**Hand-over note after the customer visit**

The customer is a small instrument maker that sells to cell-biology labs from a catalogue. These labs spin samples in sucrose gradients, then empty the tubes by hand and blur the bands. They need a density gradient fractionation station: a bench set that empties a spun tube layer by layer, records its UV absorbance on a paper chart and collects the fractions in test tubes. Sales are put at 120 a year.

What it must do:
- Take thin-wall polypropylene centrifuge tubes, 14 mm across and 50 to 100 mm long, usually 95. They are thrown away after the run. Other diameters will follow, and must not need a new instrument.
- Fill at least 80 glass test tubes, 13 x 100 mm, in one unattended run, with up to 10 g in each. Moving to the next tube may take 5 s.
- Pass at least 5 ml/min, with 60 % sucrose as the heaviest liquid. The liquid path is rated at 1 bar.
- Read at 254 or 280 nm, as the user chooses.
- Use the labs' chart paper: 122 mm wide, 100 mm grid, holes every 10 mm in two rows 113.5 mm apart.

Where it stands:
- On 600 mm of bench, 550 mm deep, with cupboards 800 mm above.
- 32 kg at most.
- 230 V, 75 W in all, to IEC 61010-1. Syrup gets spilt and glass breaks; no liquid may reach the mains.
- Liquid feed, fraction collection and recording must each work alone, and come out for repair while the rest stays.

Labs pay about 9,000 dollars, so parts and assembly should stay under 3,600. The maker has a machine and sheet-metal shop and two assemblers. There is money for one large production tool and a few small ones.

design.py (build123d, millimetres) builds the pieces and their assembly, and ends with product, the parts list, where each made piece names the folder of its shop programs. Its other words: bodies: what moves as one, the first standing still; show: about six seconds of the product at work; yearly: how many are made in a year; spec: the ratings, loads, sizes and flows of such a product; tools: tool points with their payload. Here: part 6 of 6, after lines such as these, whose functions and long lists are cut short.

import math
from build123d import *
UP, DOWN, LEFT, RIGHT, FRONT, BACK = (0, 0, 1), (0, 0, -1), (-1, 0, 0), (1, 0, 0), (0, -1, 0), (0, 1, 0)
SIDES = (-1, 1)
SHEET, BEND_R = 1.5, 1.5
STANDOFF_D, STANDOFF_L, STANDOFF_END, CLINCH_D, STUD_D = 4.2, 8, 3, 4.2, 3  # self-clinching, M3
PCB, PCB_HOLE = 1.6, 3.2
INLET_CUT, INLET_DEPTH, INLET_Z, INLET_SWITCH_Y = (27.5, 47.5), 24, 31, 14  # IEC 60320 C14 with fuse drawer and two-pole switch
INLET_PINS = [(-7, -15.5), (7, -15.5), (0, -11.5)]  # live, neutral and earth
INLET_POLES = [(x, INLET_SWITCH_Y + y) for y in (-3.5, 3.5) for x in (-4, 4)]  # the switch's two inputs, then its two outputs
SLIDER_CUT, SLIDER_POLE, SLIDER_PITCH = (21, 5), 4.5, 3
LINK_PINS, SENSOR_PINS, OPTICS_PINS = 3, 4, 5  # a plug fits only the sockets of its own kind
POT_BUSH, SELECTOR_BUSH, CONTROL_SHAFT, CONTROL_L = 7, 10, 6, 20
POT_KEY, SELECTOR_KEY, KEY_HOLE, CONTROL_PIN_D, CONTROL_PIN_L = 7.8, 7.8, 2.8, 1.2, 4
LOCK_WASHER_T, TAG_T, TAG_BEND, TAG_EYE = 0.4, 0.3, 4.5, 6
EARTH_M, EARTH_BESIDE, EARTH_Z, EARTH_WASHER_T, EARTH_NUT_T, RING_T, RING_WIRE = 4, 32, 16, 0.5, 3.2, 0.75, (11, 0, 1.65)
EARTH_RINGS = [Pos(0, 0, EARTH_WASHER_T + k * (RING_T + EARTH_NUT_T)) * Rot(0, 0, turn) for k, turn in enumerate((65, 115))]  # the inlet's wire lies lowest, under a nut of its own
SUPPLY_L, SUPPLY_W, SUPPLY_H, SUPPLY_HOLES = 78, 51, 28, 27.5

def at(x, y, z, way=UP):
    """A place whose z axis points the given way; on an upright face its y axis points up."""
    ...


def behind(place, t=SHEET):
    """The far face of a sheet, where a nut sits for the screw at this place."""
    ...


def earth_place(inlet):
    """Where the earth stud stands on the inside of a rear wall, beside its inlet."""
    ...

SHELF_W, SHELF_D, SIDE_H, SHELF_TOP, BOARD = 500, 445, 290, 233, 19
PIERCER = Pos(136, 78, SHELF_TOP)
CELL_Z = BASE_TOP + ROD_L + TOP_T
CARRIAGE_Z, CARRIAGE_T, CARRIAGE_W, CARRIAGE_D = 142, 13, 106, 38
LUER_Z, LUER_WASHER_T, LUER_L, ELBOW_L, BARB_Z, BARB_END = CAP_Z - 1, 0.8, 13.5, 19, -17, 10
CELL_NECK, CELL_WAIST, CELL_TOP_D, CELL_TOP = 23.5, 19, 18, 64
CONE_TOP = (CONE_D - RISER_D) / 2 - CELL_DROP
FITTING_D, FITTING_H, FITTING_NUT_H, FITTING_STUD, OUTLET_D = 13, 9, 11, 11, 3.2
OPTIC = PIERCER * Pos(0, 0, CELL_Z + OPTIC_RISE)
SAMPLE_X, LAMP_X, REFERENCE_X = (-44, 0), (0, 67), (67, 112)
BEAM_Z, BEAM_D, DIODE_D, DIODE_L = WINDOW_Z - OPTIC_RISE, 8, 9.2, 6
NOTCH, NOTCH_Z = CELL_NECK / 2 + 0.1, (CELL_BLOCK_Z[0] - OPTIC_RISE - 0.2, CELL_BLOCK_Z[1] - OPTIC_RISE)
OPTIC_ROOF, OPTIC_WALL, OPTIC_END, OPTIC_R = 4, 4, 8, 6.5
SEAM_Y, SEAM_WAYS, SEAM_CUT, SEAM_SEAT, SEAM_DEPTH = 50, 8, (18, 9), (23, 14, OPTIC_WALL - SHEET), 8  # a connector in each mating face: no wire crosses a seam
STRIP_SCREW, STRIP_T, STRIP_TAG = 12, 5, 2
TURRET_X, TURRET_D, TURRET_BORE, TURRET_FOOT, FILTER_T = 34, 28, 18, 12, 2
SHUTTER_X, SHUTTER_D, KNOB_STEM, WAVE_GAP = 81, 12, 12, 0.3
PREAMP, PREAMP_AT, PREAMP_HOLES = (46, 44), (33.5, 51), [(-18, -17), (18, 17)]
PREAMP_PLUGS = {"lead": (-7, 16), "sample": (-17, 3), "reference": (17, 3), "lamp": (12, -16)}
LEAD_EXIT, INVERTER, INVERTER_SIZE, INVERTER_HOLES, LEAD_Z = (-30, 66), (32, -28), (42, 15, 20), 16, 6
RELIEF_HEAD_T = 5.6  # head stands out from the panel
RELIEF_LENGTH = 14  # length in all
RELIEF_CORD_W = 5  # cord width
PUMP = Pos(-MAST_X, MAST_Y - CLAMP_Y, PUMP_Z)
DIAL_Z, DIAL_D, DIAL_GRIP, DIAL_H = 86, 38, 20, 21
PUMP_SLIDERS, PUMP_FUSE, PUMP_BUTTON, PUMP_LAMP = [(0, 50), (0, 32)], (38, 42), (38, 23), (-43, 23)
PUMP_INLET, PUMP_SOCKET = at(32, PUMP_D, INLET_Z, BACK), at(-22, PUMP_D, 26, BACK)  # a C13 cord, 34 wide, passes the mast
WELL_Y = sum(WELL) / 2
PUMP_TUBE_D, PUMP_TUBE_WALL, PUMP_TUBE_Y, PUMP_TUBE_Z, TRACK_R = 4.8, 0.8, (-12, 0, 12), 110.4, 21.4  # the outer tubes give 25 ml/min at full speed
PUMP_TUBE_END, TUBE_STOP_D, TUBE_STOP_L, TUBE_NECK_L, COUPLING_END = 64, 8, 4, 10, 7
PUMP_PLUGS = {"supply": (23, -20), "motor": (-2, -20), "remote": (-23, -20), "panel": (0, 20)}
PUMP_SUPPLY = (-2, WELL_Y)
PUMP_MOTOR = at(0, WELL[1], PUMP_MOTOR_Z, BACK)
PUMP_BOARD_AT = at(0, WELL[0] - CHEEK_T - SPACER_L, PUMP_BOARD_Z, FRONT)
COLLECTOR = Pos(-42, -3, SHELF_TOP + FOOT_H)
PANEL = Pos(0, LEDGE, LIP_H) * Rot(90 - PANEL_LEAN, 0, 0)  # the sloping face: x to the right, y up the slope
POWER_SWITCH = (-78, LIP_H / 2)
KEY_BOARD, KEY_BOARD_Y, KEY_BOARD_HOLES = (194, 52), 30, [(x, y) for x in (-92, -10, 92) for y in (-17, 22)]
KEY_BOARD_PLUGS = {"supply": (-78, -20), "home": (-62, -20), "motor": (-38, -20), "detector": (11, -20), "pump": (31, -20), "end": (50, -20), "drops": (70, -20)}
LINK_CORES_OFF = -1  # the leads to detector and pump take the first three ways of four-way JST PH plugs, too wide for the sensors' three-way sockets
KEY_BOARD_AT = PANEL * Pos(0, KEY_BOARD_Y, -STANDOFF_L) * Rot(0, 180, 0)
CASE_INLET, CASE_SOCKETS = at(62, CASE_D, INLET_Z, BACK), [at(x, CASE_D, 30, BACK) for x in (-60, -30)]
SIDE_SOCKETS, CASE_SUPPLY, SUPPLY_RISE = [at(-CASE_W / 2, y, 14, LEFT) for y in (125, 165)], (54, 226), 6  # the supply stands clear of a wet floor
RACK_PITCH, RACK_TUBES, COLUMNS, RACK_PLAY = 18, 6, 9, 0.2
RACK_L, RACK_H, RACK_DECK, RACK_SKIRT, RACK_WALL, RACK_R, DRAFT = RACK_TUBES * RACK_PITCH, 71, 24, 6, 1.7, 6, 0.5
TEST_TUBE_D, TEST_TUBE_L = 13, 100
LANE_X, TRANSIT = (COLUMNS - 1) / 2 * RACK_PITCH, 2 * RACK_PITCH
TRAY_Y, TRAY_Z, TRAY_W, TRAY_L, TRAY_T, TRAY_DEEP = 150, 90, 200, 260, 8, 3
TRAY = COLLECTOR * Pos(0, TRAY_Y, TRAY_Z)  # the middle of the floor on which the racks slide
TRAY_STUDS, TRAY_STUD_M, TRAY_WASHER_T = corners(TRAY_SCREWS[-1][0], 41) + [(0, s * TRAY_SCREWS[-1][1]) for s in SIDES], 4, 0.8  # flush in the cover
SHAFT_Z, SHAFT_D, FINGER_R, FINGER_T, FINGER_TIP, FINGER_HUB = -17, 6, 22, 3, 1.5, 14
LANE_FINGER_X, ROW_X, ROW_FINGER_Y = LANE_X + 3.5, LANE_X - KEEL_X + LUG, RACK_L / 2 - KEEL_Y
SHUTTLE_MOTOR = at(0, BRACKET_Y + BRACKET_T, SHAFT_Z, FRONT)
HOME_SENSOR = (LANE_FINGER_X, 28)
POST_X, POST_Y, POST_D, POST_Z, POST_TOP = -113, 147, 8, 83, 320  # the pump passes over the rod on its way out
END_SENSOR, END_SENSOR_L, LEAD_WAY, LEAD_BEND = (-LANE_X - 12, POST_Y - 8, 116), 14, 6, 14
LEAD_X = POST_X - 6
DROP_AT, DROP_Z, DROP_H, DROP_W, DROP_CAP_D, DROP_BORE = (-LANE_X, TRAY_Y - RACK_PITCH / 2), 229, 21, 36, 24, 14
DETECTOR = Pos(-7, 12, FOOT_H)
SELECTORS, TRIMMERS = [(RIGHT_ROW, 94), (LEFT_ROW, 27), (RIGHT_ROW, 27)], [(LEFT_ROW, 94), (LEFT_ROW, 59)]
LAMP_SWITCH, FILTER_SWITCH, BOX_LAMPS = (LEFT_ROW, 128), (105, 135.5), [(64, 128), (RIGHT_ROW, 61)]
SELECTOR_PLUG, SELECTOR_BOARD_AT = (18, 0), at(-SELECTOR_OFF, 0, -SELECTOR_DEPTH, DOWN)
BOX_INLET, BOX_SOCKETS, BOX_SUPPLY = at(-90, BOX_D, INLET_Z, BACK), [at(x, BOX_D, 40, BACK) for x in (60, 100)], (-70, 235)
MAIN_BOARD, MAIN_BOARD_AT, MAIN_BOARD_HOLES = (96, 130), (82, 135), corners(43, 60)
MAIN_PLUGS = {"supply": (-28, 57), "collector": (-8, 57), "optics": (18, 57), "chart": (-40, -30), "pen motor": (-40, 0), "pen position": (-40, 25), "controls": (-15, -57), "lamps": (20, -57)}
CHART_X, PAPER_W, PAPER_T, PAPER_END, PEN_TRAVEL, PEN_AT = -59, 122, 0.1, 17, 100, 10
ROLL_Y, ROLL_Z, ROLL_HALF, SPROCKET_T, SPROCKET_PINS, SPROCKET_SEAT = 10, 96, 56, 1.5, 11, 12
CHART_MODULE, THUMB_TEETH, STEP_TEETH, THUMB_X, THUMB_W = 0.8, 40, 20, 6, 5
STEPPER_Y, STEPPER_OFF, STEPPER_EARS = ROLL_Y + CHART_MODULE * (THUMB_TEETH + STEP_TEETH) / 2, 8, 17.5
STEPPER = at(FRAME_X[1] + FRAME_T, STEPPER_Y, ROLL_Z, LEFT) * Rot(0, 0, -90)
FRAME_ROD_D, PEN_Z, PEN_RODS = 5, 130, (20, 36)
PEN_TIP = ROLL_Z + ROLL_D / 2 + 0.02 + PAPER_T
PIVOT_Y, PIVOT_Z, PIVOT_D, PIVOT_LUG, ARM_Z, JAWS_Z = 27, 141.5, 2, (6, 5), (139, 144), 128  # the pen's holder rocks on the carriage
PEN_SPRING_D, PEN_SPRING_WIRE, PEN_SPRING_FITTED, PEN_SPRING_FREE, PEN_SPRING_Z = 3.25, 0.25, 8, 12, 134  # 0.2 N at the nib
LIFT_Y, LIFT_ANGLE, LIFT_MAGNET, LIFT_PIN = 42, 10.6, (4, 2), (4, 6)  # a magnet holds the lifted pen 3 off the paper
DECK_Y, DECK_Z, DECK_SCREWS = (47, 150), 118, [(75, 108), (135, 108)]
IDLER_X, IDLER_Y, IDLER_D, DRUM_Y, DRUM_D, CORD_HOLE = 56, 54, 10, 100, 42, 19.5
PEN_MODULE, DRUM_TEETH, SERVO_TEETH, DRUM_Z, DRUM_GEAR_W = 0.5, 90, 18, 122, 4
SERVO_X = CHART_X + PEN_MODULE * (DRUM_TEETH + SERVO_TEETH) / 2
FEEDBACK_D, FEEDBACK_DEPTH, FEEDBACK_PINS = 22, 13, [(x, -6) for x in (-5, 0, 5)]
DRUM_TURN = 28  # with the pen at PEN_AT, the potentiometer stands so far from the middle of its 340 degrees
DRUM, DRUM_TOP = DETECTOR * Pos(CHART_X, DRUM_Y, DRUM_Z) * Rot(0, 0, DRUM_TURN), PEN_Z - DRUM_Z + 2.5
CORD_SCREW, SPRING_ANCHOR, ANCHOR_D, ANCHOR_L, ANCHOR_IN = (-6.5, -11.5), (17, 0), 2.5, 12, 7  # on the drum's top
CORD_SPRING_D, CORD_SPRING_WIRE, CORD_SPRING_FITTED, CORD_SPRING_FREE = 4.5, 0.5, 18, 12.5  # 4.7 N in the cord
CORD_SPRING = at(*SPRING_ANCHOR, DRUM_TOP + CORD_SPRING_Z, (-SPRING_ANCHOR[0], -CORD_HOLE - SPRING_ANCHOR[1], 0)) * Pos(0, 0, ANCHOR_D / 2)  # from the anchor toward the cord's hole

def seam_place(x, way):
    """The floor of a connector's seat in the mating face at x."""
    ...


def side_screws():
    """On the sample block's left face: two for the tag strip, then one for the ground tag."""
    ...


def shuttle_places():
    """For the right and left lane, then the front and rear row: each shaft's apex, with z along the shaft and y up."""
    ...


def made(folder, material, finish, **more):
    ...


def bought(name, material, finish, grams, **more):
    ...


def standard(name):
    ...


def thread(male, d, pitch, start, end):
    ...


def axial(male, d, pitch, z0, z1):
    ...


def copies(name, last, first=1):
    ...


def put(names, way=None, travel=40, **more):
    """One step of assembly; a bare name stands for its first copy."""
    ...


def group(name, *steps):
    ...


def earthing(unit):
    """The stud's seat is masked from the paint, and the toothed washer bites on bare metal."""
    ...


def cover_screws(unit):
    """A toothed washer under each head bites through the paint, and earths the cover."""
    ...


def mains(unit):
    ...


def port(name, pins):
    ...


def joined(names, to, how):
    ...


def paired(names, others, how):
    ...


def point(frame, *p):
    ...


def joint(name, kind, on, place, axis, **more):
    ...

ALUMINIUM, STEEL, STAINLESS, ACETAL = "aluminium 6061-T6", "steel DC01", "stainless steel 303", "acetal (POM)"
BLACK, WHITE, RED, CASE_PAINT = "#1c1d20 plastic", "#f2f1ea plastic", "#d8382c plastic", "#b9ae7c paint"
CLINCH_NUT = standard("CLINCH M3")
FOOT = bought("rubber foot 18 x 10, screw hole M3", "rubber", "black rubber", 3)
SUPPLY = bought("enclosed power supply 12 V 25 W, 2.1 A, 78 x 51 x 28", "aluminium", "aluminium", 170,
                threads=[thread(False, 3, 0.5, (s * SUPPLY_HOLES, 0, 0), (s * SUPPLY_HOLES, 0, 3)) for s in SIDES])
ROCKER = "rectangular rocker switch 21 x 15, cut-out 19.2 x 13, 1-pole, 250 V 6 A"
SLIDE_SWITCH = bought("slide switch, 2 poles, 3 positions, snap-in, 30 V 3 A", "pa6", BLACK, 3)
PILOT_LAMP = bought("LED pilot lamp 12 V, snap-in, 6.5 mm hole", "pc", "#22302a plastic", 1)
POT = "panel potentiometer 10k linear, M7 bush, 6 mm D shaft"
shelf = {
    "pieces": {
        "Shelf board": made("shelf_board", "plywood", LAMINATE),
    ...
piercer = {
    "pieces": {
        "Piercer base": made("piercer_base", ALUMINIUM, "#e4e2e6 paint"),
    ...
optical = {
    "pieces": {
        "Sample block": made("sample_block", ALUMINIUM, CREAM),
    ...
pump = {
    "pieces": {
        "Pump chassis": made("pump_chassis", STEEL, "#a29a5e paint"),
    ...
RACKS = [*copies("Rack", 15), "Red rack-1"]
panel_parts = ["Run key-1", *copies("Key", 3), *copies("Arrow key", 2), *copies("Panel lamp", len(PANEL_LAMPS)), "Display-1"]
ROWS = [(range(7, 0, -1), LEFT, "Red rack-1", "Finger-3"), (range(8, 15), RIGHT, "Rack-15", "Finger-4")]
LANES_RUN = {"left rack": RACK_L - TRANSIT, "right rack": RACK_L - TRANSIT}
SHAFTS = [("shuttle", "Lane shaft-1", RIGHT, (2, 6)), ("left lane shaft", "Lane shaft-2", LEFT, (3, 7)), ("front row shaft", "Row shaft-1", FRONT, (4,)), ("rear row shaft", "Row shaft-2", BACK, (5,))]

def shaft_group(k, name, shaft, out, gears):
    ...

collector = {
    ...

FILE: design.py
    "joints": [
        *[joint(name, "hinge", "frame", point(TRAY * place, 0, 0, ROW_X / 2), out) for (name, _, out, _), place in zip(SHAFTS, shuttle_places())],
        joint("shuttle motor", "hinge", "frame", point(TRAY * SHUTTLE_MOTOR, 0, 0, 0), FRONT),
        *[joint(f"rack {k}", "slide", "frame", point(TRAY, 0, way[0] * RACK_L / 2, 0), way, range=[0, RACK_PITCH + 0.3], lifts_off=True,
                after={**LANES_RUN, **{f"rack {ahead}": RACK_PITCH + 0.3 for ahead in row[:n:-1]}}) for row, way, _, _ in ROWS for n, k in enumerate(row)],
        joint("left rack", "slide", "rack 8", point(TRAY, -LANE_X, 0, 0), BACK, range=[-TRANSIT - 0.3, RACK_L - TRANSIT + 0.3], lifts_off=True),
        joint("right rack", "slide", "rack 7", point(TRAY, LANE_X, 0, 0), FRONT, range=[-TRANSIT - 0.3, RACK_L - TRANSIT + 0.3], lifts_off=True),
        joint("drop head height", "slide", "frame", point(COLLECTOR, POST_X, POST_Y, DROP_Z), UP, range=[TRAY_Z + RACK_DECK + TEST_TUBE_L - DROP_Z, POST_TOP - DROP_Z - DROP_H - 4],
              comes_out=True, holds_by=["Head knob-1", "Drop rod-1"]),
    ],
    "couples": [
        {"follows": "shuttle motor", "drive": "shuttle", "ratio": 1, "between": ["Mitre gear-1", "Mitre gear-2"]},
        {"follows": "left lane shaft", "drive": "shuttle motor", "ratio": 1, "between": ["Mitre gear-3", "Mitre gear-1"]},
        {"follows": "front row shaft", "drive": "shuttle", "ratio": 1, "between": ["Mitre gear-4", "Mitre gear-6"]},
        {"follows": "rear row shaft", "drive": "left lane shaft", "ratio": 1, "between": ["Mitre gear-5", "Mitre gear-7"]},
    ],
    "followers": [
        {"joint": "left rack", "between": ["Rack-15", "Finger-2"], "pushed": True},
        {"joint": "right rack", "between": ["Red rack-1", "Finger-1"], "pushed": True},
        *[{"joint": f"rack {row[0]}", "between": [arrived, finger], "pushed": True} for row, _, arrived, finger in ROWS],
        *[{"joint": f"rack {k}", "between": [f"Rack-{k}", f"Rack-{behind}"], "pushed": True} for row, _, _, _ in ROWS for behind, k in zip(row, row[1:])],
    ],
    "drives": [{"joint": "shuttle", "by": ["Shuttle motor-1", "Shuttle motor shaft-1"], "rated": 0.45, "peak": 0.5, "speed": 120}],
    "order": [
        *[shaft_group(k, *shaft) for k, shaft in enumerate(SHAFTS, 1)],
        group("shuttle motor", put("Motor bracket"), put(["Shuttle motor", "Shuttle motor shaft"], BACK), put(copies("Shuttle motor screw", 4), FRONT),
              put("Mitre gear-1", FRONT), put("Mitre screw-1", UP, 10)),
        group("tray", put("Tray"), put("@shuttle", DOWN), put("@left lane shaft", DOWN), put("@shuttle motor", BACK, 20),
              put("@front row shaft", path=[[0, -6, 0], [0, 0, -40]]), put("@rear row shaft", path=[[0, 6, 0], [0, 0, -40]]), put("Home sensor", BACK, 20), put(copies("Hanger screw", 11), UP), put("Tray seal", UP, 10)),
        group("collector board", put("Collector board"), put(panel_parts, PANEL.z_axis.direction, 20)),
        group("collector cover", put("Collector cover"), put(copies("Tray stud", len(TRAY_STUDS)), UP, 20), put("Post plate", LEFT), put("Post holder", LEFT), put(copies("Post screw", 2), RIGHT),
              put("End sensor", RIGHT, 20), put("@tray", DOWN, 100), put(copies("Tray screw", 4), UP), put(copies("Tray nut", 4), DOWN, 20),
              *[put(copies(name, len(TRAY_STUDS)), DOWN, 20) for name in ("Stud washer", "Stud nut")], put("Post stay screw", DOWN), put(copies("Collector socket", 2), LEFT)),
        group("mains roof", put("Mains roof"), put(copies("Roof nut", 2), FRONT, 10)),
        group("red rack", put("Red rack"), put(copies("Rack magnet", 2), DOWN, 30)),
        group("collector", put("Collector base"), put(copies("Collector foot nut", 4), UP, 10), put(copies("Collector tab nut", 2), RIGHT, 10), put(copies("Collector tab nut", 4, 3), LEFT, 10),
              put(copies("Collector standoff", len(KEY_BOARD_HOLES)), PANEL.z_axis.direction, 15), put("Overlay", PANEL.z_axis.direction, 20),
              put("@collector board", -PANEL.z_axis.direction, 20), put(copies("Collector board screw", len(KEY_BOARD_HOLES)), -PANEL.z_axis.direction, 20),
              put(["Power switch", "Power rocker"], FRONT), put(["Collector inlet", "Collector mains rocker"], BACK), put(copies("Collector link socket", 2), BACK), *earthing("Collector"),
              put(copies("Drip funnel", 2), UP), put(copies("Funnel screw", 4), DOWN), put(copies("Supply spacer", 2), UP),
              put("Collector supply", UP), put(copies("Collector supply screw", 2), DOWN), put("@mains roof", UP, 60), put(copies("Roof washer", 2), BACK), put(copies("Roof screw", 2), BACK),
              put(copies("Collector foot", 4), DOWN), put(copies("Collector foot screw", 4), DOWN),
              put("@collector cover", UP, 100), *cover_screws("Collector"),
              *[put(RACKS[k:last:2], UP, 80) for k, last in ((0, 7), (1, 7), (7, 14), (8, 14), (14, 16))], put("@red rack", UP, 80),
              put(copies("Test tube", 16 * RACK_TUBES), UP, 60), put("Drop rod", UP, 110), put("Knob nut-1", BACK, 25), put("Post knob", LEFT)),
        group("drop head", put("Drop head"), put("Knob nut-2", BACK, 20), put("Drop counter", DOWN, 20), put("Drop cap", UP, 20)),
        put("@collector", path=[[0, 0, 2], [0, -320, 0]]), put("@drop head", UP, 150), put("Head knob", LEFT, 20),
        put(copies("Collector plug", 2), LEFT, 20), put(copies("Collector link plug", 2), BACK, 20),
    ],
}

SELECTOR = "board-mounted selector switch, 1 pole, stopped at 10 of 12 ways, M10 bush, 6 mm D shaft"
KNOB = "control knob 17 with cap, push-on, 6 mm D bore"
FEEDBACK = "precision conductive-plastic potentiometer 10k, 22 mm, 340 degrees, M10 bush, 6 mm D shaft"
CHART_STEPPER = "geared stepper motor 12 V, 5 leads, 1:64, 34 N mm"
PEN_MOTOR = "miniature gear motor 12 V, 300 rpm, 8 N mm"
SATIN_BLACK = "#17181b paint"
DRUM_RATIO = 360 / (math.pi * DRUM_D)
SWEEP = {"Selector": 270, "Trimmer": 300}
CONTROLS = [("sensitivity", "Selector", 1), ("chart speed", "Selector", 2), ("peak separator", "Selector", 3), ("baseline", "Trimmer", 1), ("recorder offset", "Trimmer", 2)]
KNOBS = [[f"Knob-{k}", f"Knob cap-{k}"] for k in range(1, 5)] + [["Offset knob-1"]]
detector = {
    "pieces": {
        "Detector chassis": made("detector_chassis", STEEL, "#c9cc9c paint"),
        **dict.fromkeys(("Detector tab nut", "Detector foot nut", "Frame foot nut", "Tear bar nut", "Stepper nut", "Guard nut", "Deck nut"), CLINCH_NUT),
        "Detector cover": made("detector_cover", STEEL, "#a9a77f paint"),
        "Detector cover screw": standard("ISO7045 M3x6"),
        "Detector foot": FOOT,
        "Detector foot screw": standard("ISO7045 M3x6"),
        "Selector": bought(SELECTOR, "pa66", BLACK, 10, threads=[axial(True, SELECTOR_BUSH, 0.75, 0, 6)]),
        "Selector nut": bought(SELECTOR, "steel", "zinc steel", 1, threads=[axial(False, SELECTOR_BUSH, 0.75, SHEET, SHEET + 2)]),
        "Selector shaft": bought(SELECTOR, "pa66", BLACK, 1),
        "Selector board": made("selector_board", "FR4", "green plastic"),
        **{f"{name}{part}": piece for name, kind, bush, grams in (("Trimmer", POT, POT_BUSH, 6), ("Pen potentiometer", FEEDBACK, SELECTOR_BUSH, 16)) for part, piece in (
            ("", bought(kind, "steel", "zinc steel", grams, threads=[axial(True, bush, 0.75, 0, 6)])),
            (" nut", bought(kind, "steel", "zinc steel", 0.6, threads=[axial(False, bush, 0.75, SHEET, SHEET + 2)])),
            (" shaft", bought(kind, "aluminium", "aluminium", 1.5)))},
        "Knob": bought(KNOB, "abs", BLACK, 3),
        "Knob cap": bought(KNOB, "abs", "#d9c6ae plastic", 0.1),
        "Offset knob": bought("control knob 12, push-on, 6 mm D bore", "abs", BLACK, 1.5),
        "Lamp switch": bought(ROCKER + ", red", "pa66", BLACK, 2.8),
        "Lamp rocker": bought(ROCKER + ", red", "pa66", RED, 0.9),
        "Noise filter switch": SLIDE_SWITCH,
        "Detector lamp": PILOT_LAMP,
        **mains("Detector"),
        **port("Detector", OPTICS_PINS),
        **port("Detector link", LINK_PINS),
        "Detector supply": SUPPLY,
        "Detector supply screw": standard("ISO7045 M3x4"),
        "Detector standoff": standard("STANDOFF M3x8"),
        "Detector board": made("detector_board", "FR4", "green plastic"),
        "Detector board screw": standard("ISO7045 M3x6"),
        "Left frame": made("left_frame", STEEL, SATIN_BLACK),
        "Right frame": made("right_frame", STEEL, SATIN_BLACK),
        "Frame foot screw": standard("ISO7045 M3x6"),
        "Frame screw": standard("ISO7045 M3x6"),
        "Frame rod": made("frame_rod", STAINLESS, "stainless steel"),
        "Platen": made("platen", STEEL, SATIN_BLACK),
        "Platen stud": standard("STUD M3x6"),
        "Paper spindle": made("paper_spindle", ACETAL, BLACK),
        "Guard": made("guard", STEEL, SATIN_BLACK),
        "Tear bar": made("tear_bar", STEEL, SATIN_BLACK),
        "Tear bar screw": standard("ISO7045 M3x5"),
        "Roller bush": bought("flanged plain bush 6 x 8 x 3", "acetal", WHITE, 0.2),
        "Chart roller": made("chart_roller", ALUMINIUM, "aluminium"),
        "Sprocket": made("sprocket", "stainless steel 304", "stainless steel"),
        "Sprocket screw": standard("ISO7045 M3x6"),
        "Thumbwheel": made("thumbwheel", ACETAL, RED),
        "Chart stepper": bought(CHART_STEPPER, "zinc steel", "zinc steel", 39),
        "Chart stepper shaft": bought(CHART_STEPPER, "steel", "steel", 2),
        "Stepper screw": standard("ISO7045 M3x5"),
        "Chart pinion": made("chart_pinion", ACETAL, WHITE),
        "Clutch hub": made("clutch_hub", "brass C360", "brass"),
        "Clutch washer": bought("wave spring washer 8 x 14 x 0.15, for 8 mm shaft, 25 N", "spring steel", "bright steel", 0.12, flexible=True),
        "Clutch shim": bought("shim ring 8 x 14 x 0.5, steel, DIN 988", "steel", "bright steel", 0.4),
        "Clutch circlip": bought("shaft circlip DIN 471 8 x 0.8, groove 7.6 x 0.9", "spring steel", "blackened steel", 0.24, flexible=True),
        "Chart roll": bought("roll of chart paper, 100 mm grid, perforated at 10 mm pitch", "paper", "#e6e4f0 paint", 170, prop=True),
        "Chart paper": bought("perforated chart paper, the length drawn off the roll", "paper", "#e6e4f0 paint", 2, prop=True, flexible=True),
        "Pen carriage": made("pen_carriage", ACETAL, BLACK),
        "Pen holder": made("pen_holder", ACETAL, RED),
        "Pen pivot": standard("ISO2338 2x14"),
        "Pen spring": made("pen_spring", "stainless steel 304", "stainless steel"),
        "Lift magnet": standard("MAGNET 4x2"),
        "Lift pin": standard("ISO2338 4x6"),
        "Pen": bought("fibre-tip recorder pen", "PP", BLACK, 0.5),
        "Pen stop": made("pen_stop", ALUMINIUM, "aluminium"),
        "Deck": made("deck", STEEL, SATIN_BLACK),
        "Idler": made("idler", ACETAL, BLACK),
        "Idler screw": bought("shoulder screw 4 x 16, M3", "stainless steel", "stainless steel", 2.6, threads=[axial(True, 3, 0.5, 0, -4)]),
        "Idler nut": standard("ISO4032 M3"),
        "Cord screw": standard("ISO7045 M3x6"),
        "Spring anchor": bought("grooved pin with neck DIN 1469 C, 2.5 x 12", "steel", "zinc steel", 0.45),
        "Cord spring": made("cord_spring", "stainless steel 304", "stainless steel"),
        "Cord drum": made("cord_drum", ACETAL, BLACK),
        "Drum screw": standard("ISO4026 M3x6"),
        "Pen motor": bought(PEN_MOTOR, "steel", "zinc steel", 9, threads=[thread(False, 1.6, 0.35, (0, s * 4.5, 0), (0, s * 4.5, -2)) for s in SIDES]),
        "Pen motor shaft": bought(PEN_MOTOR, "steel", "steel", 0.7),
        "Pen motor screw": standard("ISO7045 M1.6x3"),
        "Servo pinion": made("servo_pinion", "brass C360", "brass"),
    },
    "bodies": {
        "chart": ["Chart roller-1", *copies("Sprocket", 2), *copies("Sprocket screw", 4), "Thumbwheel-1"],
        "chart motor": ["Chart stepper shaft-1", "Clutch hub-1", "Clutch washer-1", "Clutch shim-1", "Clutch circlip-1"],
        "chart clutch": ["Chart pinion-1"],
        "pen": ["Pen carriage-1", "Pen spring-1", "Lift magnet-1"],
        "pen lift": ["Pen holder-1", "Pen pivot-1", "Lift pin-1", "Pen-1"],
        "pen drum": ["Cord drum-1", "Drum screw-1", "Cord screw-1", "Spring anchor-1", "Cord spring-1", "Pen potentiometer shaft-1"],
        **{f"idler {k}": [f"Idler-{k}"] for k in (1, 2)},
        "pen motor": ["Pen motor shaft-1", "Servo pinion-1"],
        **{name: [f"{kind} shaft-{k}", *knob] for (name, kind, k), knob in zip(CONTROLS, KNOBS)},
    },
    "joins": [
        *joined(["Lamp switch-1", "Noise filter switch-1", *copies("Detector lamp", 2), "Detector inlet-1", "Detector socket-1", "Detector link socket-1"], "Detector chassis-1", "snap"),
        *[[f"{name} plug-1", f"{name} socket-1", "press"] for name in ("Detector", "Detector link")], *paired(copies("Selector board", 3), copies("Selector", 3), "solder"),
        *joined([*copies("Detector standoff", 4), *copies("Detector tab nut", 4), *copies("Detector foot nut", 4), "Detector earth stud-1"], "Detector chassis-1", "press"),
        *joined([*copies("Frame foot nut", 2), "Tear bar nut-1", *copies("Platen stud", 2)], "Left frame-1", "press"),
        *joined([*copies("Frame foot nut", 4, 3), "Tear bar nut-2", *copies("Platen stud", 4, 3), *copies("Stepper nut", 2)], "Right frame-1", "press"),
        *joined(copies("Guard nut", 4), "Guard-1", "press"), *joined(copies("Deck nut", 4), "Deck-1", "press"),
        *[["Platen-1", stud, "rests"] for stud in copies("Platen stud", 4)], ["Paper spindle-1", "Platen-1", "rests"],
        *[[knob[0], f"{kind} shaft-{k}", "press"] for (_, kind, k), knob in zip(CONTROLS, KNOBS)],
        *paired(copies("Roller bush", 2), ["Left frame-1", "Right frame-1"], "press"), ["Thumbwheel-1", "Chart roller-1", "press"],
        ["Clutch circlip-1", "Clutch hub-1", "snap"], ["Servo pinion-1", "Pen motor shaft-1", "press"], ["Spring anchor-1", "Cord drum-1", "press"],
        ["Pen-1", "Pen holder-1", "snap"], *joined(["Pen pivot-1", "Lift pin-1"], "Pen holder-1", "press"), ["Lift magnet-1", "Pen carriage-1", "press"],
        *joined(copies("Pen stop", 2), "Frame rod-2", "glue"), ["Clutch hub-1", "Chart stepper shaft-1", "glue"],  # retaining compound
    ],
    "joints": [
        joint("chart", "hinge", "frame", point(DETECTOR, CHART_X, ROLL_Y, ROLL_Z), RIGHT),
        joint("chart motor", "hinge", "frame", point(DETECTOR * STEPPER, 0, 0, 0), RIGHT),
        joint("chart clutch", "hinge", "chart motor", point(DETECTOR, THUMB_X, STEPPER_Y, ROLL_Z), RIGHT, holds_by=["Clutch washer-1", "Chart pinion-1"]),
        joint("pen", "slide", "frame", point(DETECTOR, CHART_X + PEN_AT, PEN_RODS[1], PEN_Z), RIGHT, range=[-PEN_TRAVEL / 2 - PEN_AT, PEN_TRAVEL / 2 - PEN_AT]),
        joint("pen lift", "hinge", "pen", point(DETECTOR, CHART_X + PEN_AT, PIVOT_Y, PIVOT_Z), LEFT, range=[0, LIFT_ANGLE]),
        joint("pen drum", "hinge", "frame", point(DETECTOR, CHART_X, DRUM_Y, DRUM_Z), UP, range=[(s * PEN_TRAVEL / 2 - PEN_AT) * DRUM_RATIO for s in SIDES]),
        joint("pen motor", "hinge", "frame", point(DETECTOR, SERVO_X, DRUM_Y, DECK_Z), UP),
        *[joint(f"idler {k}", "hinge", "frame", point(DETECTOR, CHART_X + s * IDLER_X, IDLER_Y, DECK_Z), UP) for k, s in enumerate(SIDES, 1)],
        *[joint(name, "hinge", "frame", point(DETECTOR, x, 0, z), BACK, range=[s * SWEEP[kind] / 2 for s in SIDES], holds_by=[f"{kind} shaft-{k}", f"{kind}-{k}"])
          for (name, kind, k), (x, z) in zip(CONTROLS, SELECTORS + TRIMMERS)],
    ],
    "stops": [
        *[{"joint": "pen", "at": s * PEN_TRAVEL / 2 - PEN_AT, "between": ["Pen carriage-1", stop]} for s, stop in zip(SIDES, copies("Pen stop", 2))],
        {"joint": "pen lift", "at": 0, "between": ["Pen-1", "Chart roller-1"]},  # through the paper
        {"joint": "pen lift", "at": LIFT_ANGLE, "between": ["Lift pin-1", "Lift magnet-1"]},
    ],
    "springs": [{"copy": "Pen spring-1", "from": ["pen", point(DETECTOR, CHART_X + PEN_AT, PEN_RODS[1], PEN_SPRING_Z)],
                 "to": ["pen lift", point(DETECTOR, CHART_X + PEN_AT, PEN_RODS[1], PEN_SPRING_Z + PEN_SPRING_FITTED)]},
                {"copy": "Cord spring-1", "from": ["pen drum", point(DRUM * CORD_SPRING, 0, 0, 0)], "to": ["pen drum", point(DRUM * CORD_SPRING, 0, 0, CORD_SPRING_FITTED)]}],
    "couples": [
        {"follows": "chart motor", "drive": "chart", "ratio": -THUMB_TEETH / STEP_TEETH, "between": ["Chart pinion-1", "Thumbwheel-1"]},
        {"follows": "pen", "drive": "pen drum", "ratio": 1 / DRUM_RATIO, "cable": True},
        {"follows": "pen motor", "drive": "pen drum", "ratio": -DRUM_TEETH / SERVO_TEETH, "between": ["Servo pinion-1", "Cord drum-1"]},
    ],
    "drives": [
        {"joint": "chart", "by": ["Chart stepper-1", "Chart stepper shaft-1"], "rated": 0.06, "peak": 0.06, "speed": 45},
        {"joint": "pen drum", "by": ["Pen motor-1", "Pen motor shaft-1"], "rated": 0.036, "peak": 0.14, "speed": 360},
    ],
    "order": [
        group("chart roller", put("Chart roller"), put("Sprocket-1", LEFT), put(copies("Sprocket screw", 2), LEFT),
              put("Sprocket-2", RIGHT), put(copies("Sprocket screw", 4, 3), RIGHT), put("Thumbwheel", RIGHT)),
        group("paper roll", put("Paper spindle"), put("Chart roll", LEFT, 140)),
        group("pen holder", put("Pen holder"), put("Lift pin", UP, 20)),
        group("pen carriage", put("Pen carriage"), put(["Lift magnet", "Pen spring"], UP, 20), put("@pen holder", UP, 30), put("Pen pivot", LEFT, 20)),
        group("pen rods", put("Frame rod-2"), put("@pen carriage", LEFT, 100), put("Pen stop-1", LEFT), put("Pen stop-2", RIGHT), put("Frame rod-1", LEFT, 150)),
        group("clutch", put("Clutch hub"), *[put(name, LEFT, 15) for name in ("Chart pinion", "Clutch washer", "Clutch shim", "Clutch circlip")]),
        *[group(f"selector {k}", put([f"Selector-{k}", f"Selector shaft-{k}"]), put(f"Selector board-{k}", BACK, 15)) for k in (1, 2, 3)],
        group("guard", put("Guard"), put(copies("Guard nut", 2), RIGHT, 10), put(copies("Guard nut", 4, 3), LEFT, 10)),
        group("left frame", put("Left frame"), put(copies("Frame foot nut", 2), UP, 10), put(["Tear bar nut-1", "Roller bush-1"], RIGHT, 10), put(copies("Platen stud", 2), LEFT, 10)),
        group("platen", put("Platen"), put("@paper roll", UP)),
        group("deck", put("Deck"), put(copies("Deck nut", 2), RIGHT, 10), put(copies("Deck nut", 4, 3), LEFT, 10), put(["Pen potentiometer", "Pen potentiometer shaft"], DOWN), put("Pen potentiometer nut", UP), put(["Pen motor", "Pen motor shaft"], DOWN),
              put(copies("Pen motor screw", 2), UP), put("Servo pinion", UP), put("Cord drum", UP), put("Drum screw", Vector(BACK).rotate(Axis.Z, DRUM_TURN)), put("Cord screw", UP), put("Spring anchor", UP), put("Cord spring", UP),
              put(copies("Idler", 2), UP), put(copies("Idler screw", 2), UP), put(copies("Idler nut", 2), DOWN, 20)),
        group("recorder", put("Right frame"), put(copies("Frame foot nut", 4, 3), UP, 10), put(["Tear bar nut-2", *copies("Stepper nut", 2), "Roller bush-2"], LEFT, 10),
              put(copies("Platen stud", 4, 3), RIGHT, 10), put(["Chart stepper", "Chart stepper shaft"], RIGHT), put(copies("Stepper screw", 2), RIGHT),
              put("@clutch", LEFT), put("@chart roller", LEFT), put("@guard", LEFT), put("@deck", UP, 60), put("@pen rods", LEFT),
              put(copies("Frame screw", 12, 7), RIGHT), put("@left frame", LEFT), put(copies("Frame screw", 6), LEFT)),
        group("detector", put("Detector chassis"), put(copies("Detector foot nut", 4), UP, 10), put(copies("Detector tab nut", 2), RIGHT, 10), put(copies("Detector tab nut", 4, 3), LEFT, 10),
              put(copies("Detector standoff", 4), DOWN, 15), put(copies("Detector foot", 4), DOWN), put(copies("Detector foot screw", 4), DOWN),
              put(["Detector inlet", "Detector mains rocker"], BACK), put(["Detector socket", "Detector link socket"], BACK), *earthing("Detector"),
              put("@recorder", path=[[0, 0, 1], [0, 20, 0], [0, 0, 170]]), put(copies("Frame foot screw", 4), DOWN), put("Tear bar", FRONT), put("Tear bar screw-1", LEFT), put("Tear bar screw-2", RIGHT),
              *[put(f"@selector {k}", BACK) for k in (1, 2, 3)], *[put([f"Trimmer-{k}", f"Trimmer shaft-{k}"], BACK) for k in (1, 2)], put(copies("Selector nut", 3) + copies("Trimmer nut", 2), FRONT),
              *[put(knob, FRONT) for knob in KNOBS], put(["Lamp switch", "Lamp rocker"], FRONT), put(["Noise filter switch", *copies("Detector lamp", 2)], FRONT),
              put("Detector supply", UP), put(copies("Detector supply screw", 2), DOWN), put("Detector board", UP), put(copies("Detector board screw", 4), UP),
              put("Detector cover", UP, 170), *cover_screws("Detector"),
              put("@platen", path=[[0, 0, 2.7], [0, -100, 0]]), put("Chart paper", in_place="threaded"), put("Pen", FRONT, 30)),
        put("@detector", FRONT, 360), put(["Detector plug", "Detector link plug"], BACK, 20),
    ],
}


def cable(d, finish, *runs):
    """Each run is a body, a frame, and points in that frame; the cable leaves and arrives along its first and last leg."""
    stops = [(body, Vector(point(frame, *p))) for body, frame, *points in runs for p in points]
    heading = lambda k: sum(((b[1] - a[1]).normalized() for a, b in zip(stops[max(k - 1, 0):k + 1], stops[max(k - 1, 0) + 1:k + 2])), Vector()).normalized()
    return {"d": d, "finish": finish, "through": [[body, [round(v, 2) for v in p], [round(v, 3) for v in heading(k)]] for k, (body, p) in enumerate(stops)]}


def inside(body, frame):
    """Wires within one case, single or as a loom of thin cores. An end is a place whose z axis is the wire's way out, and whose terminals lie along x; the rest are points in the case's frame."""
    def lead(d, finish, start, *rest):
        *points, end = rest
        return cable(d, finish, (body, frame * start, (0, 0, 0), (0, 0, 2 * d + 3)), (body, frame, *points), (body, frame * end, (0, 0, 2 * d + 3), (0, 0, 0)))

    def loom(count, pitch, start, *rest):
        *points, end = rest
        route, radius = [start.position, *map(Vector, points), end.position], CORE_D / 2 / math.sin(math.pi / count)
        across = [Plane(p, x_dir=(after - before).cross(Vector(3, 5, 8)), z_dir=after - before).location for before, p, after in zip(route, route[1:], route[2:])]
        return [lead(CORE_D, CORES[k], start * Pos(pitch * (k - (count - 1) / 2), 0), *[(p * Rot(0, 0, 360 * k / count) * Pos(radius, 0)).position for p in across],
                     end * Pos(2 * k - count + 1, 0)) for k in range(count)]
    return lead, loom


def tab(place, depth, x=0, y=0):
    """The end of a terminal behind a panel part."""
    return place * at(x, y, -depth - 6, DOWN)


def header(board, place):
    return board * Pos(*place, PCB + 6)


def lugs(place, d):
    return place * at(0, -d / 2 - 6, -3.8, DOWN)


def terminals(x, y, rise=0):
    """Live, neutral, earth, minus and plus of a supply."""
    return [Pos(x + SUPPLY_L / 2 - 8, y + 7.62 * k, SHEET + rise + 15) for k in range(-2, 3)]


def inlet_wiring(lead, inlet):
    """The links from fuse and neutral pin to the switch, and the earth pin's wire to the stud; then the ends from which live, neutral and earth go on to the supply."""
    (live, neutral, earth), poles = ([tab(inlet, INLET_DEPTH, *p) for p in places] for places in (INLET_PINS, INLET_POLES))
    first, second = (earth_place(inlet) * p * at(*RING_WIRE, RIGHT) for p in EARTH_RINGS)
    near = lambda *p: inlet.position + Vector(p)
    links = [lead(1.6, LIVE, live, near(7, -40, -3), poles[0]), lead(1.6, NEUTRAL, neutral, near(-7, -40, -3), poles[1])]
    return [*links, lead(1.6, EARTH, earth, near(-5, -44, -14), near(-19, -38, -6), near(-21, -18, 10), near(-22, -7, 10), first)], (*poles[2:], second)


LIVE, NEUTRAL, EARTH, PLUS, JACKET = "#6b4226 rubber", "#2a4fb0 rubber", "#7fa52c rubber", "#c0281e rubber", "black rubber"
CORE_D, CORES = 1.1, [PLUS, JACKET, "white rubber", "#d8b820 rubber", "#d87a20 rubber", "#8a8d90 rubber"]
MOTOR_PLUG, QUARTER = at(0, -18, -64.5, DOWN), Rot(0, 0, 90)


def pump_cables():
    (lead, loom), face = inside("pump height", PUMP), lambda x, z: at(x, 0, z, FRONT)
    plugs = {name: header(PUMP_BOARD_AT, p) for name, p in PUMP_PLUGS.items()}
    pin = lambda name, x: plugs[name] * Pos(x, 0)
    live, neutral, earth, minus, plus = terminals(*PUMP_SUPPLY)
    links, fed = inlet_wiring(lead, PUMP_INLET)
    stop = [tab(face(*PUMP_SLIDERS[0]), 9, SLIDER_POLE + k * SLIDER_PITCH) for k in (-1, 0, 1)]
    return [
        *links, lead(1.6, LIVE, fed[0], (38, 98, 44), (38, 72, 36), live), lead(1.6, NEUTRAL, fed[1], (24, 100, 43), (22, 78, 36), neutral),
        lead(1.6, EARTH, fed[2], (-10, 132, 41), (-2, 108, 39), (14, 90, 41), (26, 82, 36), earth),
        lead(1.6, PLUS, plus, (33, 90, 39), (35, 56, 40), tab(face(*PUMP_FUSE), 24, -3)), lead(1.6, PLUS, tab(face(*PUMP_FUSE), 24, 3), (36, 40, 54), (12, 30, 55), stop[1]),
        lead(CORE_D, PLUS, stop[0], (SLIDER_POLE, 22, 45), stop[2]), lead(1.6, PLUS, stop[2], (22, 24, 56), (34, 24, 90), pin("supply", 1.25)),
        lead(1.6, JACKET, minus, (27, 80, 42), (24, 50, 41), (22, 30, 62), (21, 21, 92), pin("supply", -1.25)),
        *loom(6, 2, PUMP_MOTOR * MOTOR_PLUG, (-1, 24, 72), (-2, 18, 92), plugs["motor"]),
        *loom(3, 2, tab(PUMP_SOCKET, 12), (-24, 108, 36), (-24, 48, 37), (-24, 22, 62), (-23, 16, 92), plugs["remote"]),
        *loom(3, 5, lugs(at(0, SHEET, DIAL_Z, FRONT) * Rot(0, 0, 180), 16.5), (6, 14, 122), (7, 16, 138), pin("panel", 6)),
        *loom(3, SLIDER_PITCH, tab(face(*PUMP_SLIDERS[0]), 9, -SLIDER_POLE), (-10, 24, 58), (-13, 12, 90), (-8, 12, 134), pin("panel", 0)),
        *loom(3, SLIDER_PITCH, tab(face(*PUMP_SLIDERS[1]), 9, -SLIDER_POLE), (-12, 28, 42), (-17, 10, 85), (-13, 10, 134), pin("panel", -6)),
        *loom(2, 6, tab(face(*PUMP_BUTTON), 14), (26, 34, 28), (16, 14, 60), (15, 10, 100), (13, 12, 136), pin("panel", 11)),
        *loom(2, 3, tab(face(*PUMP_LAMP), 10), (-41, 30, 34), (-36, 14, 80), (-22, 12, 134), pin("panel", -11)),
    ]


def collector_cables():
    lead, loom = inside("frame", COLLECTOR)
    plugs = {name: header(KEY_BOARD_AT, p) for name, p in KEY_BOARD_PLUGS.items()}
    live, neutral, earth, minus, plus = terminals(*CASE_SUPPLY, SUPPLY_RISE)
    (links, fed), switch = inlet_wiring(lead, CASE_INLET), at(POWER_SWITCH[0], 0, POWER_SWITCH[1], FRONT)
    sides, rears = [tab(p, 12, -1) for p in SIDE_SOCKETS], [tab(p, 12) for p in CASE_SOCKETS]
    tray = Pos(0, TRAY_Y, TRAY_Z)
    return [
        *links, lead(1.6, LIVE, fed[0], (71, 242, 46), (81, 216, 41), live), lead(1.6, NEUTRAL, fed[1], (62, 242, 44), (79, 222, 39), neutral),
        lead(1.6, EARTH, fed[2], (22, 284, 42), (40, 256, 41), (77, 229, 39), earth),
        lead(1.6, PLUS, plus, (93, 240, 38), (98, 222, 34), (97, 196, 20), (86, 110, 12), (0, 70, 12), (-72, 45, 11), tab(switch, 12.5)),
        lead(1.6, PLUS, tab(switch, 12.5, 7), (-64, 40, 12), (20, 60, 16), (76, 62, 26), plugs["supply"] * Pos(-1, 0)),
        lead(1.6, JACKET, minus, (91, 231, 39), (96, 216, 36), (94, 194, 24), (88, 120, 17), (78, 70, 28), plugs["supply"] * Pos(1, 0)),
        *loom(6, 2, tray * SHUTTLE_MOTOR * MOTOR_PLUG, (-4, 262, 44), (-10, 250, 30), (-6, 190, 26), (36, 70, 28), plugs["motor"]),
        *loom(3, 2.5, tray * at(*HOME_SENSOR, SHAFT_Z - 3, DOWN), (80, 190, 54), (94, 188, 32), (94, 120, 22), (62, 70, 30), plugs["home"]),
        *loom(3, 2, sides[0], (-70, 108, 18), (-70, 70, 26), plugs["drops"]), *loom(3, 2, sides[1], (-77, 148, 14), (-60, 112, 15), (-50, 70, 26), plugs["end"]),
        *loom(3, 2, rears[0], (-42, 200, 22), (-30, 70, 27), plugs["pump"] * Pos(LINK_CORES_OFF, 0)),
        *loom(3, 2, rears[1], (-24, 200, 22), (-10, 70, 27), plugs["detector"] * Pos(LINK_CORES_OFF, 0)),
    ]

def detector_cables():
    (lead, loom), face = inside("frame", DETECTOR), lambda x, z: at(x, 0, z, FRONT)
    plugs = {name: header(Pos(*MAIN_BOARD_AT, STANDOFF_L), p) for name, p in MAIN_PLUGS.items()}
    pin = lambda name, x: plugs[name] * Pos(x, 0)
    live, neutral, earth, minus, plus = terminals(*BOX_SUPPLY)
    (links, fed), switch = inlet_wiring(lead, BOX_INLET), face(*LAMP_SWITCH) * QUARTER
    sockets = [tab(p, 12) for p in BOX_SOCKETS]
    controls = [(2, header(at(x, SHEET, z, FRONT) * SELECTOR_BOARD_AT, SELECTOR_PLUG) * QUARTER, x, z) for x, z in SELECTORS] + [(5, lugs(at(x, SHEET, z, FRONT), 16.5), x, z - 14) for x, z in TRIMMERS]
    signals = [(2, 3, 10, BOX_LAMPS[0], 0, -5), (2, 3, 10, BOX_LAMPS[1], 0, -1), (3, SLIDER_PITCH, 9, FILTER_SWITCH, -SLIDER_POLE, 4)]
    return [
        *links, lead(1.6, LIVE, fed[0], (-72, 262, 50), (-44, 222, 42), live), lead(1.6, NEUTRAL, fed[1], (-85, 262, 45), (-48, 230, 38), neutral),
        lead(1.6, EARTH, fed[2], (-128, 300, 42), (-104, 266, 39), (-48, 238, 36), earth),
        lead(1.6, PLUS, plus, (-25, 246, 40), (24, 190, 108), (46, 60, 128), tab(switch, 12.5)),
        lead(1.6, PLUS, tab(switch, 12.5, 7), (49, 60, 134), (46, 150, 90), (52, 190, 40), pin("supply", 1.25)), lead(1.6, JACKET, minus, (-26, 238, 36), (42, 198, 33), pin("supply", -1.25)),
        *loom(LINK_PINS, 2, sockets[0], (70, 225, 42), plugs["collector"]), *loom(OPTICS_PINS, 2, sockets[1], (100, 225, 42), plugs["optics"]),
        *loom(5, 2, STEPPER * at(0, -25, -10, FRONT), (38, 92, 70), plugs["chart"] * QUARTER),
        *loom(2, 8.5, at(SERVO_X, DRUM_Y, DECK_Z - SHEET - 26, DOWN) * QUARTER, (-20, 140, 78), (5, 172, 70), (34, 165, 52), plugs["pen motor"] * QUARTER),
        *loom(3, 5, at(CHART_X, DRUM_Y + FEEDBACK_PINS[1][1], DECK_Z - SHEET - FEEDBACK_DEPTH - CONTROL_PIN_L, DOWN), (-52, 110, 88), (-35, 160, 86), (10, 184, 68), (38, 172, 42), plugs["pen position"] * QUARTER),
        *[core for k, (pitch, start, x, z) in enumerate(controls) for core in loom(3, pitch, start, ((x + 66) / 2 + 6, 46, z / 2 + 22), pin("controls", 6 * k - 12))],
        *[core for count, pitch, depth, (x, z), pole, place in signals for core in loom(count, pitch, tab(face(x, z), depth, pole), ((x + 102) / 2, 56, z / 2 + 20), pin("lamps", place))],
    ]


def optical_cables():
    """Each block is wired by itself, to its connectors. The lamp block's three looms lie in loops over the board, so that its floor lets down 60 for the plugs and for a new lamp."""
    lead, loom = inside("frame", OPTIC)
    plugs = {name: header(Pos(*PREAMP_AT, STANDOFF_L), p) for name, p in PREAMP_PLUGS.items()}
    ways = lambda x, way, y: tab(seam_place(x, way), SEAM_DEPTH, y * way[0])  # y: from the connector's middle toward the rear
    left, right = LAMP_X
    strip, ground = at(SAMPLE_X[0] + OPTIC_WALL + STRIP_T + 3, 0, BEAM_Z, RIGHT), behind(side_screws()[2], OPTIC_WALL) * Pos(TAG_BEND, 0, LOCK_WASHER_T + TAG_EYE)
    legs = [cable(0.6, "tinned", ("frame", OPTIC, (-NOTCH - 1 - DIODE_L, s * STRIP_TAG, BEAM_Z), (strip * Pos(s * STRIP_TAG, 0)).position)) for s in SIDES]
    high_voltage = [cable(2.4, "white rubber", ("frame", OPTIC, (TURRET_X + 2 * s, INVERTER[1] + INVERTER_SIZE[1] / 2, LEAD_Z), (TURRET_X + 2 * s, -6.7, LEAD_Z))) for s in SIDES]
    return [
        *legs, *loom(2, 2 * STRIP_TAG, strip * Pos(0, 1.2), (-27, 12, 30), (-28, 38, 27), ways(left, RIGHT, -6)), lead(CORE_D, JACKET, ground, ways(left, RIGHT, -3)),
        *loom(OPTICS_PINS, 1, Pos(*LEAD_EXIT, RELIEF_LENGTH - RELIEF_HEAD_T), (-29, 60, 22), ways(left, RIGHT, 3)),
        *loom(3, 2, ways(left, LEFT, -5), (29, 43, 30), (26, 39, 39), (15, 38, 41), (9, 32, 36), (15, 27, 28), (25, 32, 21), (27, 43, 19), (24, 52, 22), plugs["sample"] * QUARTER),
        *loom(OPTICS_PINS, 2, ways(left, LEFT, 3), (31, 53, 30), (29, 53, 40), (17, 55, 41), (9, 63, 40), (11, 73, 37), (21, 73, 32), (26.5, 68, 27), plugs["lead"]),
        *loom(4, 2, ways(right, RIGHT, 0), (38, 48, 30), (40, 48, 39), (51, 52, 42), (58, 62, 40), (54, 72, 35), (44, 71, 30), (41, 62, 25), (45, 56, 23), plugs["reference"] * QUARTER),
        *loom(2, 4, at(SHUTTER_X + 7 + DIODE_L, 0, BEAM_Z, RIGHT), (104, 12, BEAM_Z), (100, 42, BEAM_Z), ways(right, LEFT, -2)),
        lead(CORE_D, PLUS, ways(right, LEFT, 1), (91, SEAM_Y + 2, BEAM_Z + 3), ways(right, LEFT, 3)),  # the interlock
        *loom(2, 2, plugs["lamp"], (54, 28, 20), (57, 25, 9), (57, 14, LEAD_Z), (57, -16, LEAD_Z), (59.5, -24, LEAD_Z), at(INVERTER[0] + INVERTER_SIZE[0] / 2, INVERTER[1], LEAD_Z, RIGHT)),
        *high_voltage,
    ]


def pen_cord(s):
    """From the pen round an idler and two thirds of the drum, and up through its rim: the left one to the screw, the right one to the spring."""
    end = 268 + s * DRUM_TURN
    tail = (DRUM * CORD_SPRING, *[(0, 0, CORD_SPRING_FITTED + z) for z in (3, 0)]) if s > 0 else (DRUM * Pos(*CORD_SCREW, DRUM_TOP + 0.5), (3.5, -4, 0), (1.8, -2, 0))
    on = lambda x, y, r, a, up=0: (CHART_X + s * (x + r * math.cos(math.radians(a))), y + r * math.sin(math.radians(a)), PEN_Z + up)
    return cable(0.8, "white rubber", ("pen", DETECTOR, (CHART_X + PEN_AT + s * 1.5, IDLER_Y - IDLER_D / 2, PEN_Z)),
                 ("frame", DETECTOR, *[on(IDLER_X, IDLER_Y, IDLER_D / 2, a) for a in (-91, -90, -45, 0, 37, 38)], on(0, DRUM_Y, DRUM_D / 2, 38)),
                 ("pen drum", DETECTOR, *[on(0, DRUM_Y, DRUM_D / 2, a, 0.5 * s) for a in range(60, end - 8, 21)], on(0, DRUM_Y, CORD_HOLE, end, 1), on(0, DRUM_Y, CORD_HOLE - 0.5, end, 3)), ("pen drum", *tail))


def plugged(body, place, leaving=False):
    points = [(0, 0, 21), (0, 0, 32)]
    return (body, place, *(points if leaving else points[::-1]))


WORLD, ON_SHELF = Location(), SHELF_TOP + 3
# Supplies: pump, collector and detector each take 100 to 240 V at a switched and fused inlet, and make 12 V 2.1 A in a supply beside it; each board makes 5 V 0.1 A from that.
# Mains goes no further. The front rockers of collector and detector, and the second pole of the pump's upper slide switch at its stop, break the 12 V plus lead, and so cut every drive.
# Pump motor, 0.5 A at its rated load, and its encoder: a DRV8871 that limits it to 1.6 A, and two inputs of the pump board, by six cores.
# At a stall the controller shuts the driver off half a second after the encoder's last pulse, until the stop switch is worked. Should that fail, the 0.5 A slow panel fuse
# in the plus lead opens: it then carries 1.3 A with the 6 ohm winding cold and 1.5 A with it hot, and must open from 1.05 A.
# Time: each of the three controllers runs on an 8 MHz crystal, good to 50 ppm.
# Shuttle motor, 0.6 A at most, and its encoder: DRV8871 and two inputs of the collector board, by six cores.
# Home sensor, drop counter and end sensor: three inputs of the collector board, by three cores each; the last two come in through the side sockets.
# Chart stepper, 0.1 A a phase: four transistors of the detector board, five cores. Pen motor, 0.4 A: DRV8871, two cores; its potentiometer: an analogue input, three cores.
# Selectors: a ladder of eleven resistors on each one's board gives ten levels to an analogue input, three cores each.
# Mercury lamp: the inverter beside it, 12 V 0.25 A, which goes off when either outer block is pulled: the preamp board, whose ground is the housing's.
# The optical unit's lead has five cores: 12 V, ground, the two signals, and their zero, which carries no lamp current.
# Interface cables: the pump sends its counts and the detector its peaks to the collector, which pauses the pump while the racks move and marks each tube change on the chart.
wiring = {"cables": [
    *pump_cables(), *collector_cables(), *detector_cables(), *optical_cables(), *[pen_cord(s) for s in SIDES],
    cable(2.5, JACKET, ("drop head height", COLLECTOR, (DROP_AT[0] - 14, DROP_AT[1] - 2, DROP_Z + 5), (POST_X - 11, DROP_AT[1] - 2, DROP_Z + 5), (POST_X - 14, DROP_AT[1] - 2, DROP_Z + 5)),
          ("frame", COLLECTOR, (-134, 142, 212), (-128, 156, 175), (-132, 168, 130), (-130, 160, 70), (-152, 150, 12), (-166, 132, -4), (-154, 123, 6)), plugged("frame", COLLECTOR * SIDE_SOCKETS[0])),
    cable(4.5, JACKET, ("frame", COLLECTOR * Pos(*END_SENSOR), (-END_SENSOR_L, 0, 0)),
          ("frame", COLLECTOR * Pos(LEAD_X + LEAD_BEND, END_SENSOR[1], END_SENSOR[2] - LEAD_BEND), *[(-LEAD_BEND * math.sin(a), 0, LEAD_BEND * math.cos(a)) for a in map(math.radians, range(0, 91, 15))]),
          ("frame", COLLECTOR, (LEAD_X, END_SENSOR[1], POST_Z + 6), (LEAD_X, END_SENSOR[1], POST_Z - 6), (-134, 146, 62), (-156, 158, 46), (-156, 164, 22)), plugged("frame", COLLECTOR * SIDE_SOCKETS[1])),
    cable(4.5, JACKET, plugged("pump height", PUMP * PUMP_SOCKET, True),
          ("frame", WORLD, (-204, 434, 470), (-191, 430, 380), (-186, 430, 290), (-172, 429, 250), (-145, 427, ON_SHELF + 2), (-95, 420, ON_SHELF + 1), (-80, 380, ON_SHELF + 8), (-100, 350, 262)), plugged("frame", COLLECTOR * CASE_SOCKETS[0])),
    cable(4.5, JACKET, plugged("frame", COLLECTOR * CASE_SOCKETS[1], True),
          ("frame", WORLD, (-55, 375, 252), (-20, 420, ON_SHELF + 4), (-6, 446, ON_SHELF + 2), (2, 456, 220), (20, 444, 180), (48, 400, 100), (53, 385, 58)), plugged("frame", DETECTOR * BOX_SOCKETS[0])),
    cable(RELIEF_CORD_W, JACKET, ("frame", OPTIC, (*LEAD_EXIT, RELIEF_LENGTH - RELIEF_HEAD_T), (*LEAD_EXIT, -8)),
          ("frame", WORLD, (116, 150, 490), (120, 152, 380), (122, 165, 290), (121, 205, 256), (118, 260, ON_SHELF + 3), (110, 420, ON_SHELF + 2), (107, 446, ON_SHELF + 2), (104, 456, 220), (100, 444, 180), (94, 400, 100), (93, 385, 58)),
          plugged("frame", DETECTOR * BOX_SOCKETS[1])),
    # Clear lines for the liquid, from the pump to the needle and from the cell to the drop counter
    cable(OUTLET_D, "clear", ("pump height", PUMP, (PUMP_TUBE_END + COUPLING_END - 1, WELL_Y, PUMP_TUBE_Z), (PUMP_TUBE_END + 20, WELL_Y, PUMP_TUBE_Z)),
          ("frame", WORLD, (-80, 330, 540), (-30, 345, 400), (40, 335, 300), (115, 250, 268), (136, 190, 275)), ("carriage", PIERCER * Pos(0, 0, CARRIAGE_Z + LUER_Z + BARB_Z), (0, 30, 0), (0, BARB_END - 1, 0))),
    cable(OUTLET_D, "clear", ("frame", PIERCER * Pos(0, 0, CELL_Z + CELL_TOP), (0, 0, FITTING_H + 4), (0, 0, 34)),
          ("frame", WORLD, (100, 88, 652), (10, 110, 640), (-90, 132, 570)), ("drop head height", COLLECTOR * Pos(*DROP_AT, DROP_Z + DROP_H), (0, 0, 26), (0, 0, -7))),
]}

STEPS_TO_ROW_END = (RACK_L - TRANSIT) // RACK_PITCH
units = [shelf, piercer, optical, pump, collector, detector, wiring]
product = {
    "name": "Density gradient fractionation station",
    "yearly": 120,
    "pieces": {name: piece for unit in units for name, piece in unit.get("pieces", {}).items()},
    "bodies": {"frame": ["Shelf board-1"], **{name: body for unit in units for name, body in unit.get("bodies", {}).items()}},
    **{key: [entry for unit in units for entry in unit.get(key, [])] for key in ("joins", "joints", "stops", "couples", "followers", "springs", "drives", "cables", "order")},
    "tools": [
        {"on": "Rack-15", "at": point(TRAY, -LANE_X, TRANSIT - RACK_L / 2, RACK_DECK), "payload_kg": 0.06},  # six full tubes
        {"on": "Pen-1", "at": point(DETECTOR, CHART_X + PEN_AT, ROLL_Y, PEN_TIP), "payload_kg": 0.002},
    ],
    "show": [
        {"move": {"carriage": -25, "filter": 90}, "seconds": 0.5},
        {"move": {"carriage": 0, "shutter": 40}, "seconds": 0.5},
        {"move": {"needle feed": 1440, "pump speed": 90, "pen drum": -55 * DRUM_RATIO}, "seconds": 1},
        *[{"move": {"pump rotor": 180 * k, "chart": 30 * k, "shuttle": 360 * k, "pen drum": peak * DRUM_RATIO}, "seconds": 1, "steady": True} for k, peak in zip(range(1, STEPS_TO_ROW_END + 1), (10, -45, 35, -55))],
    ],
    "spec": {
        "size": [None, SHELF_D, None],
        "grams": 28000,
        "volts": 230,
        "watts": 75,
        "flows": [{"of": "water", "bar": 1, "in": point(PIERCER, 0, 0, CELL_Z + CONE_TOP), "out": point(PIERCER, 0, 0, CELL_Z + CELL_TOP), "bore": 1.6}],  # the gradient, through the cell
    },
}
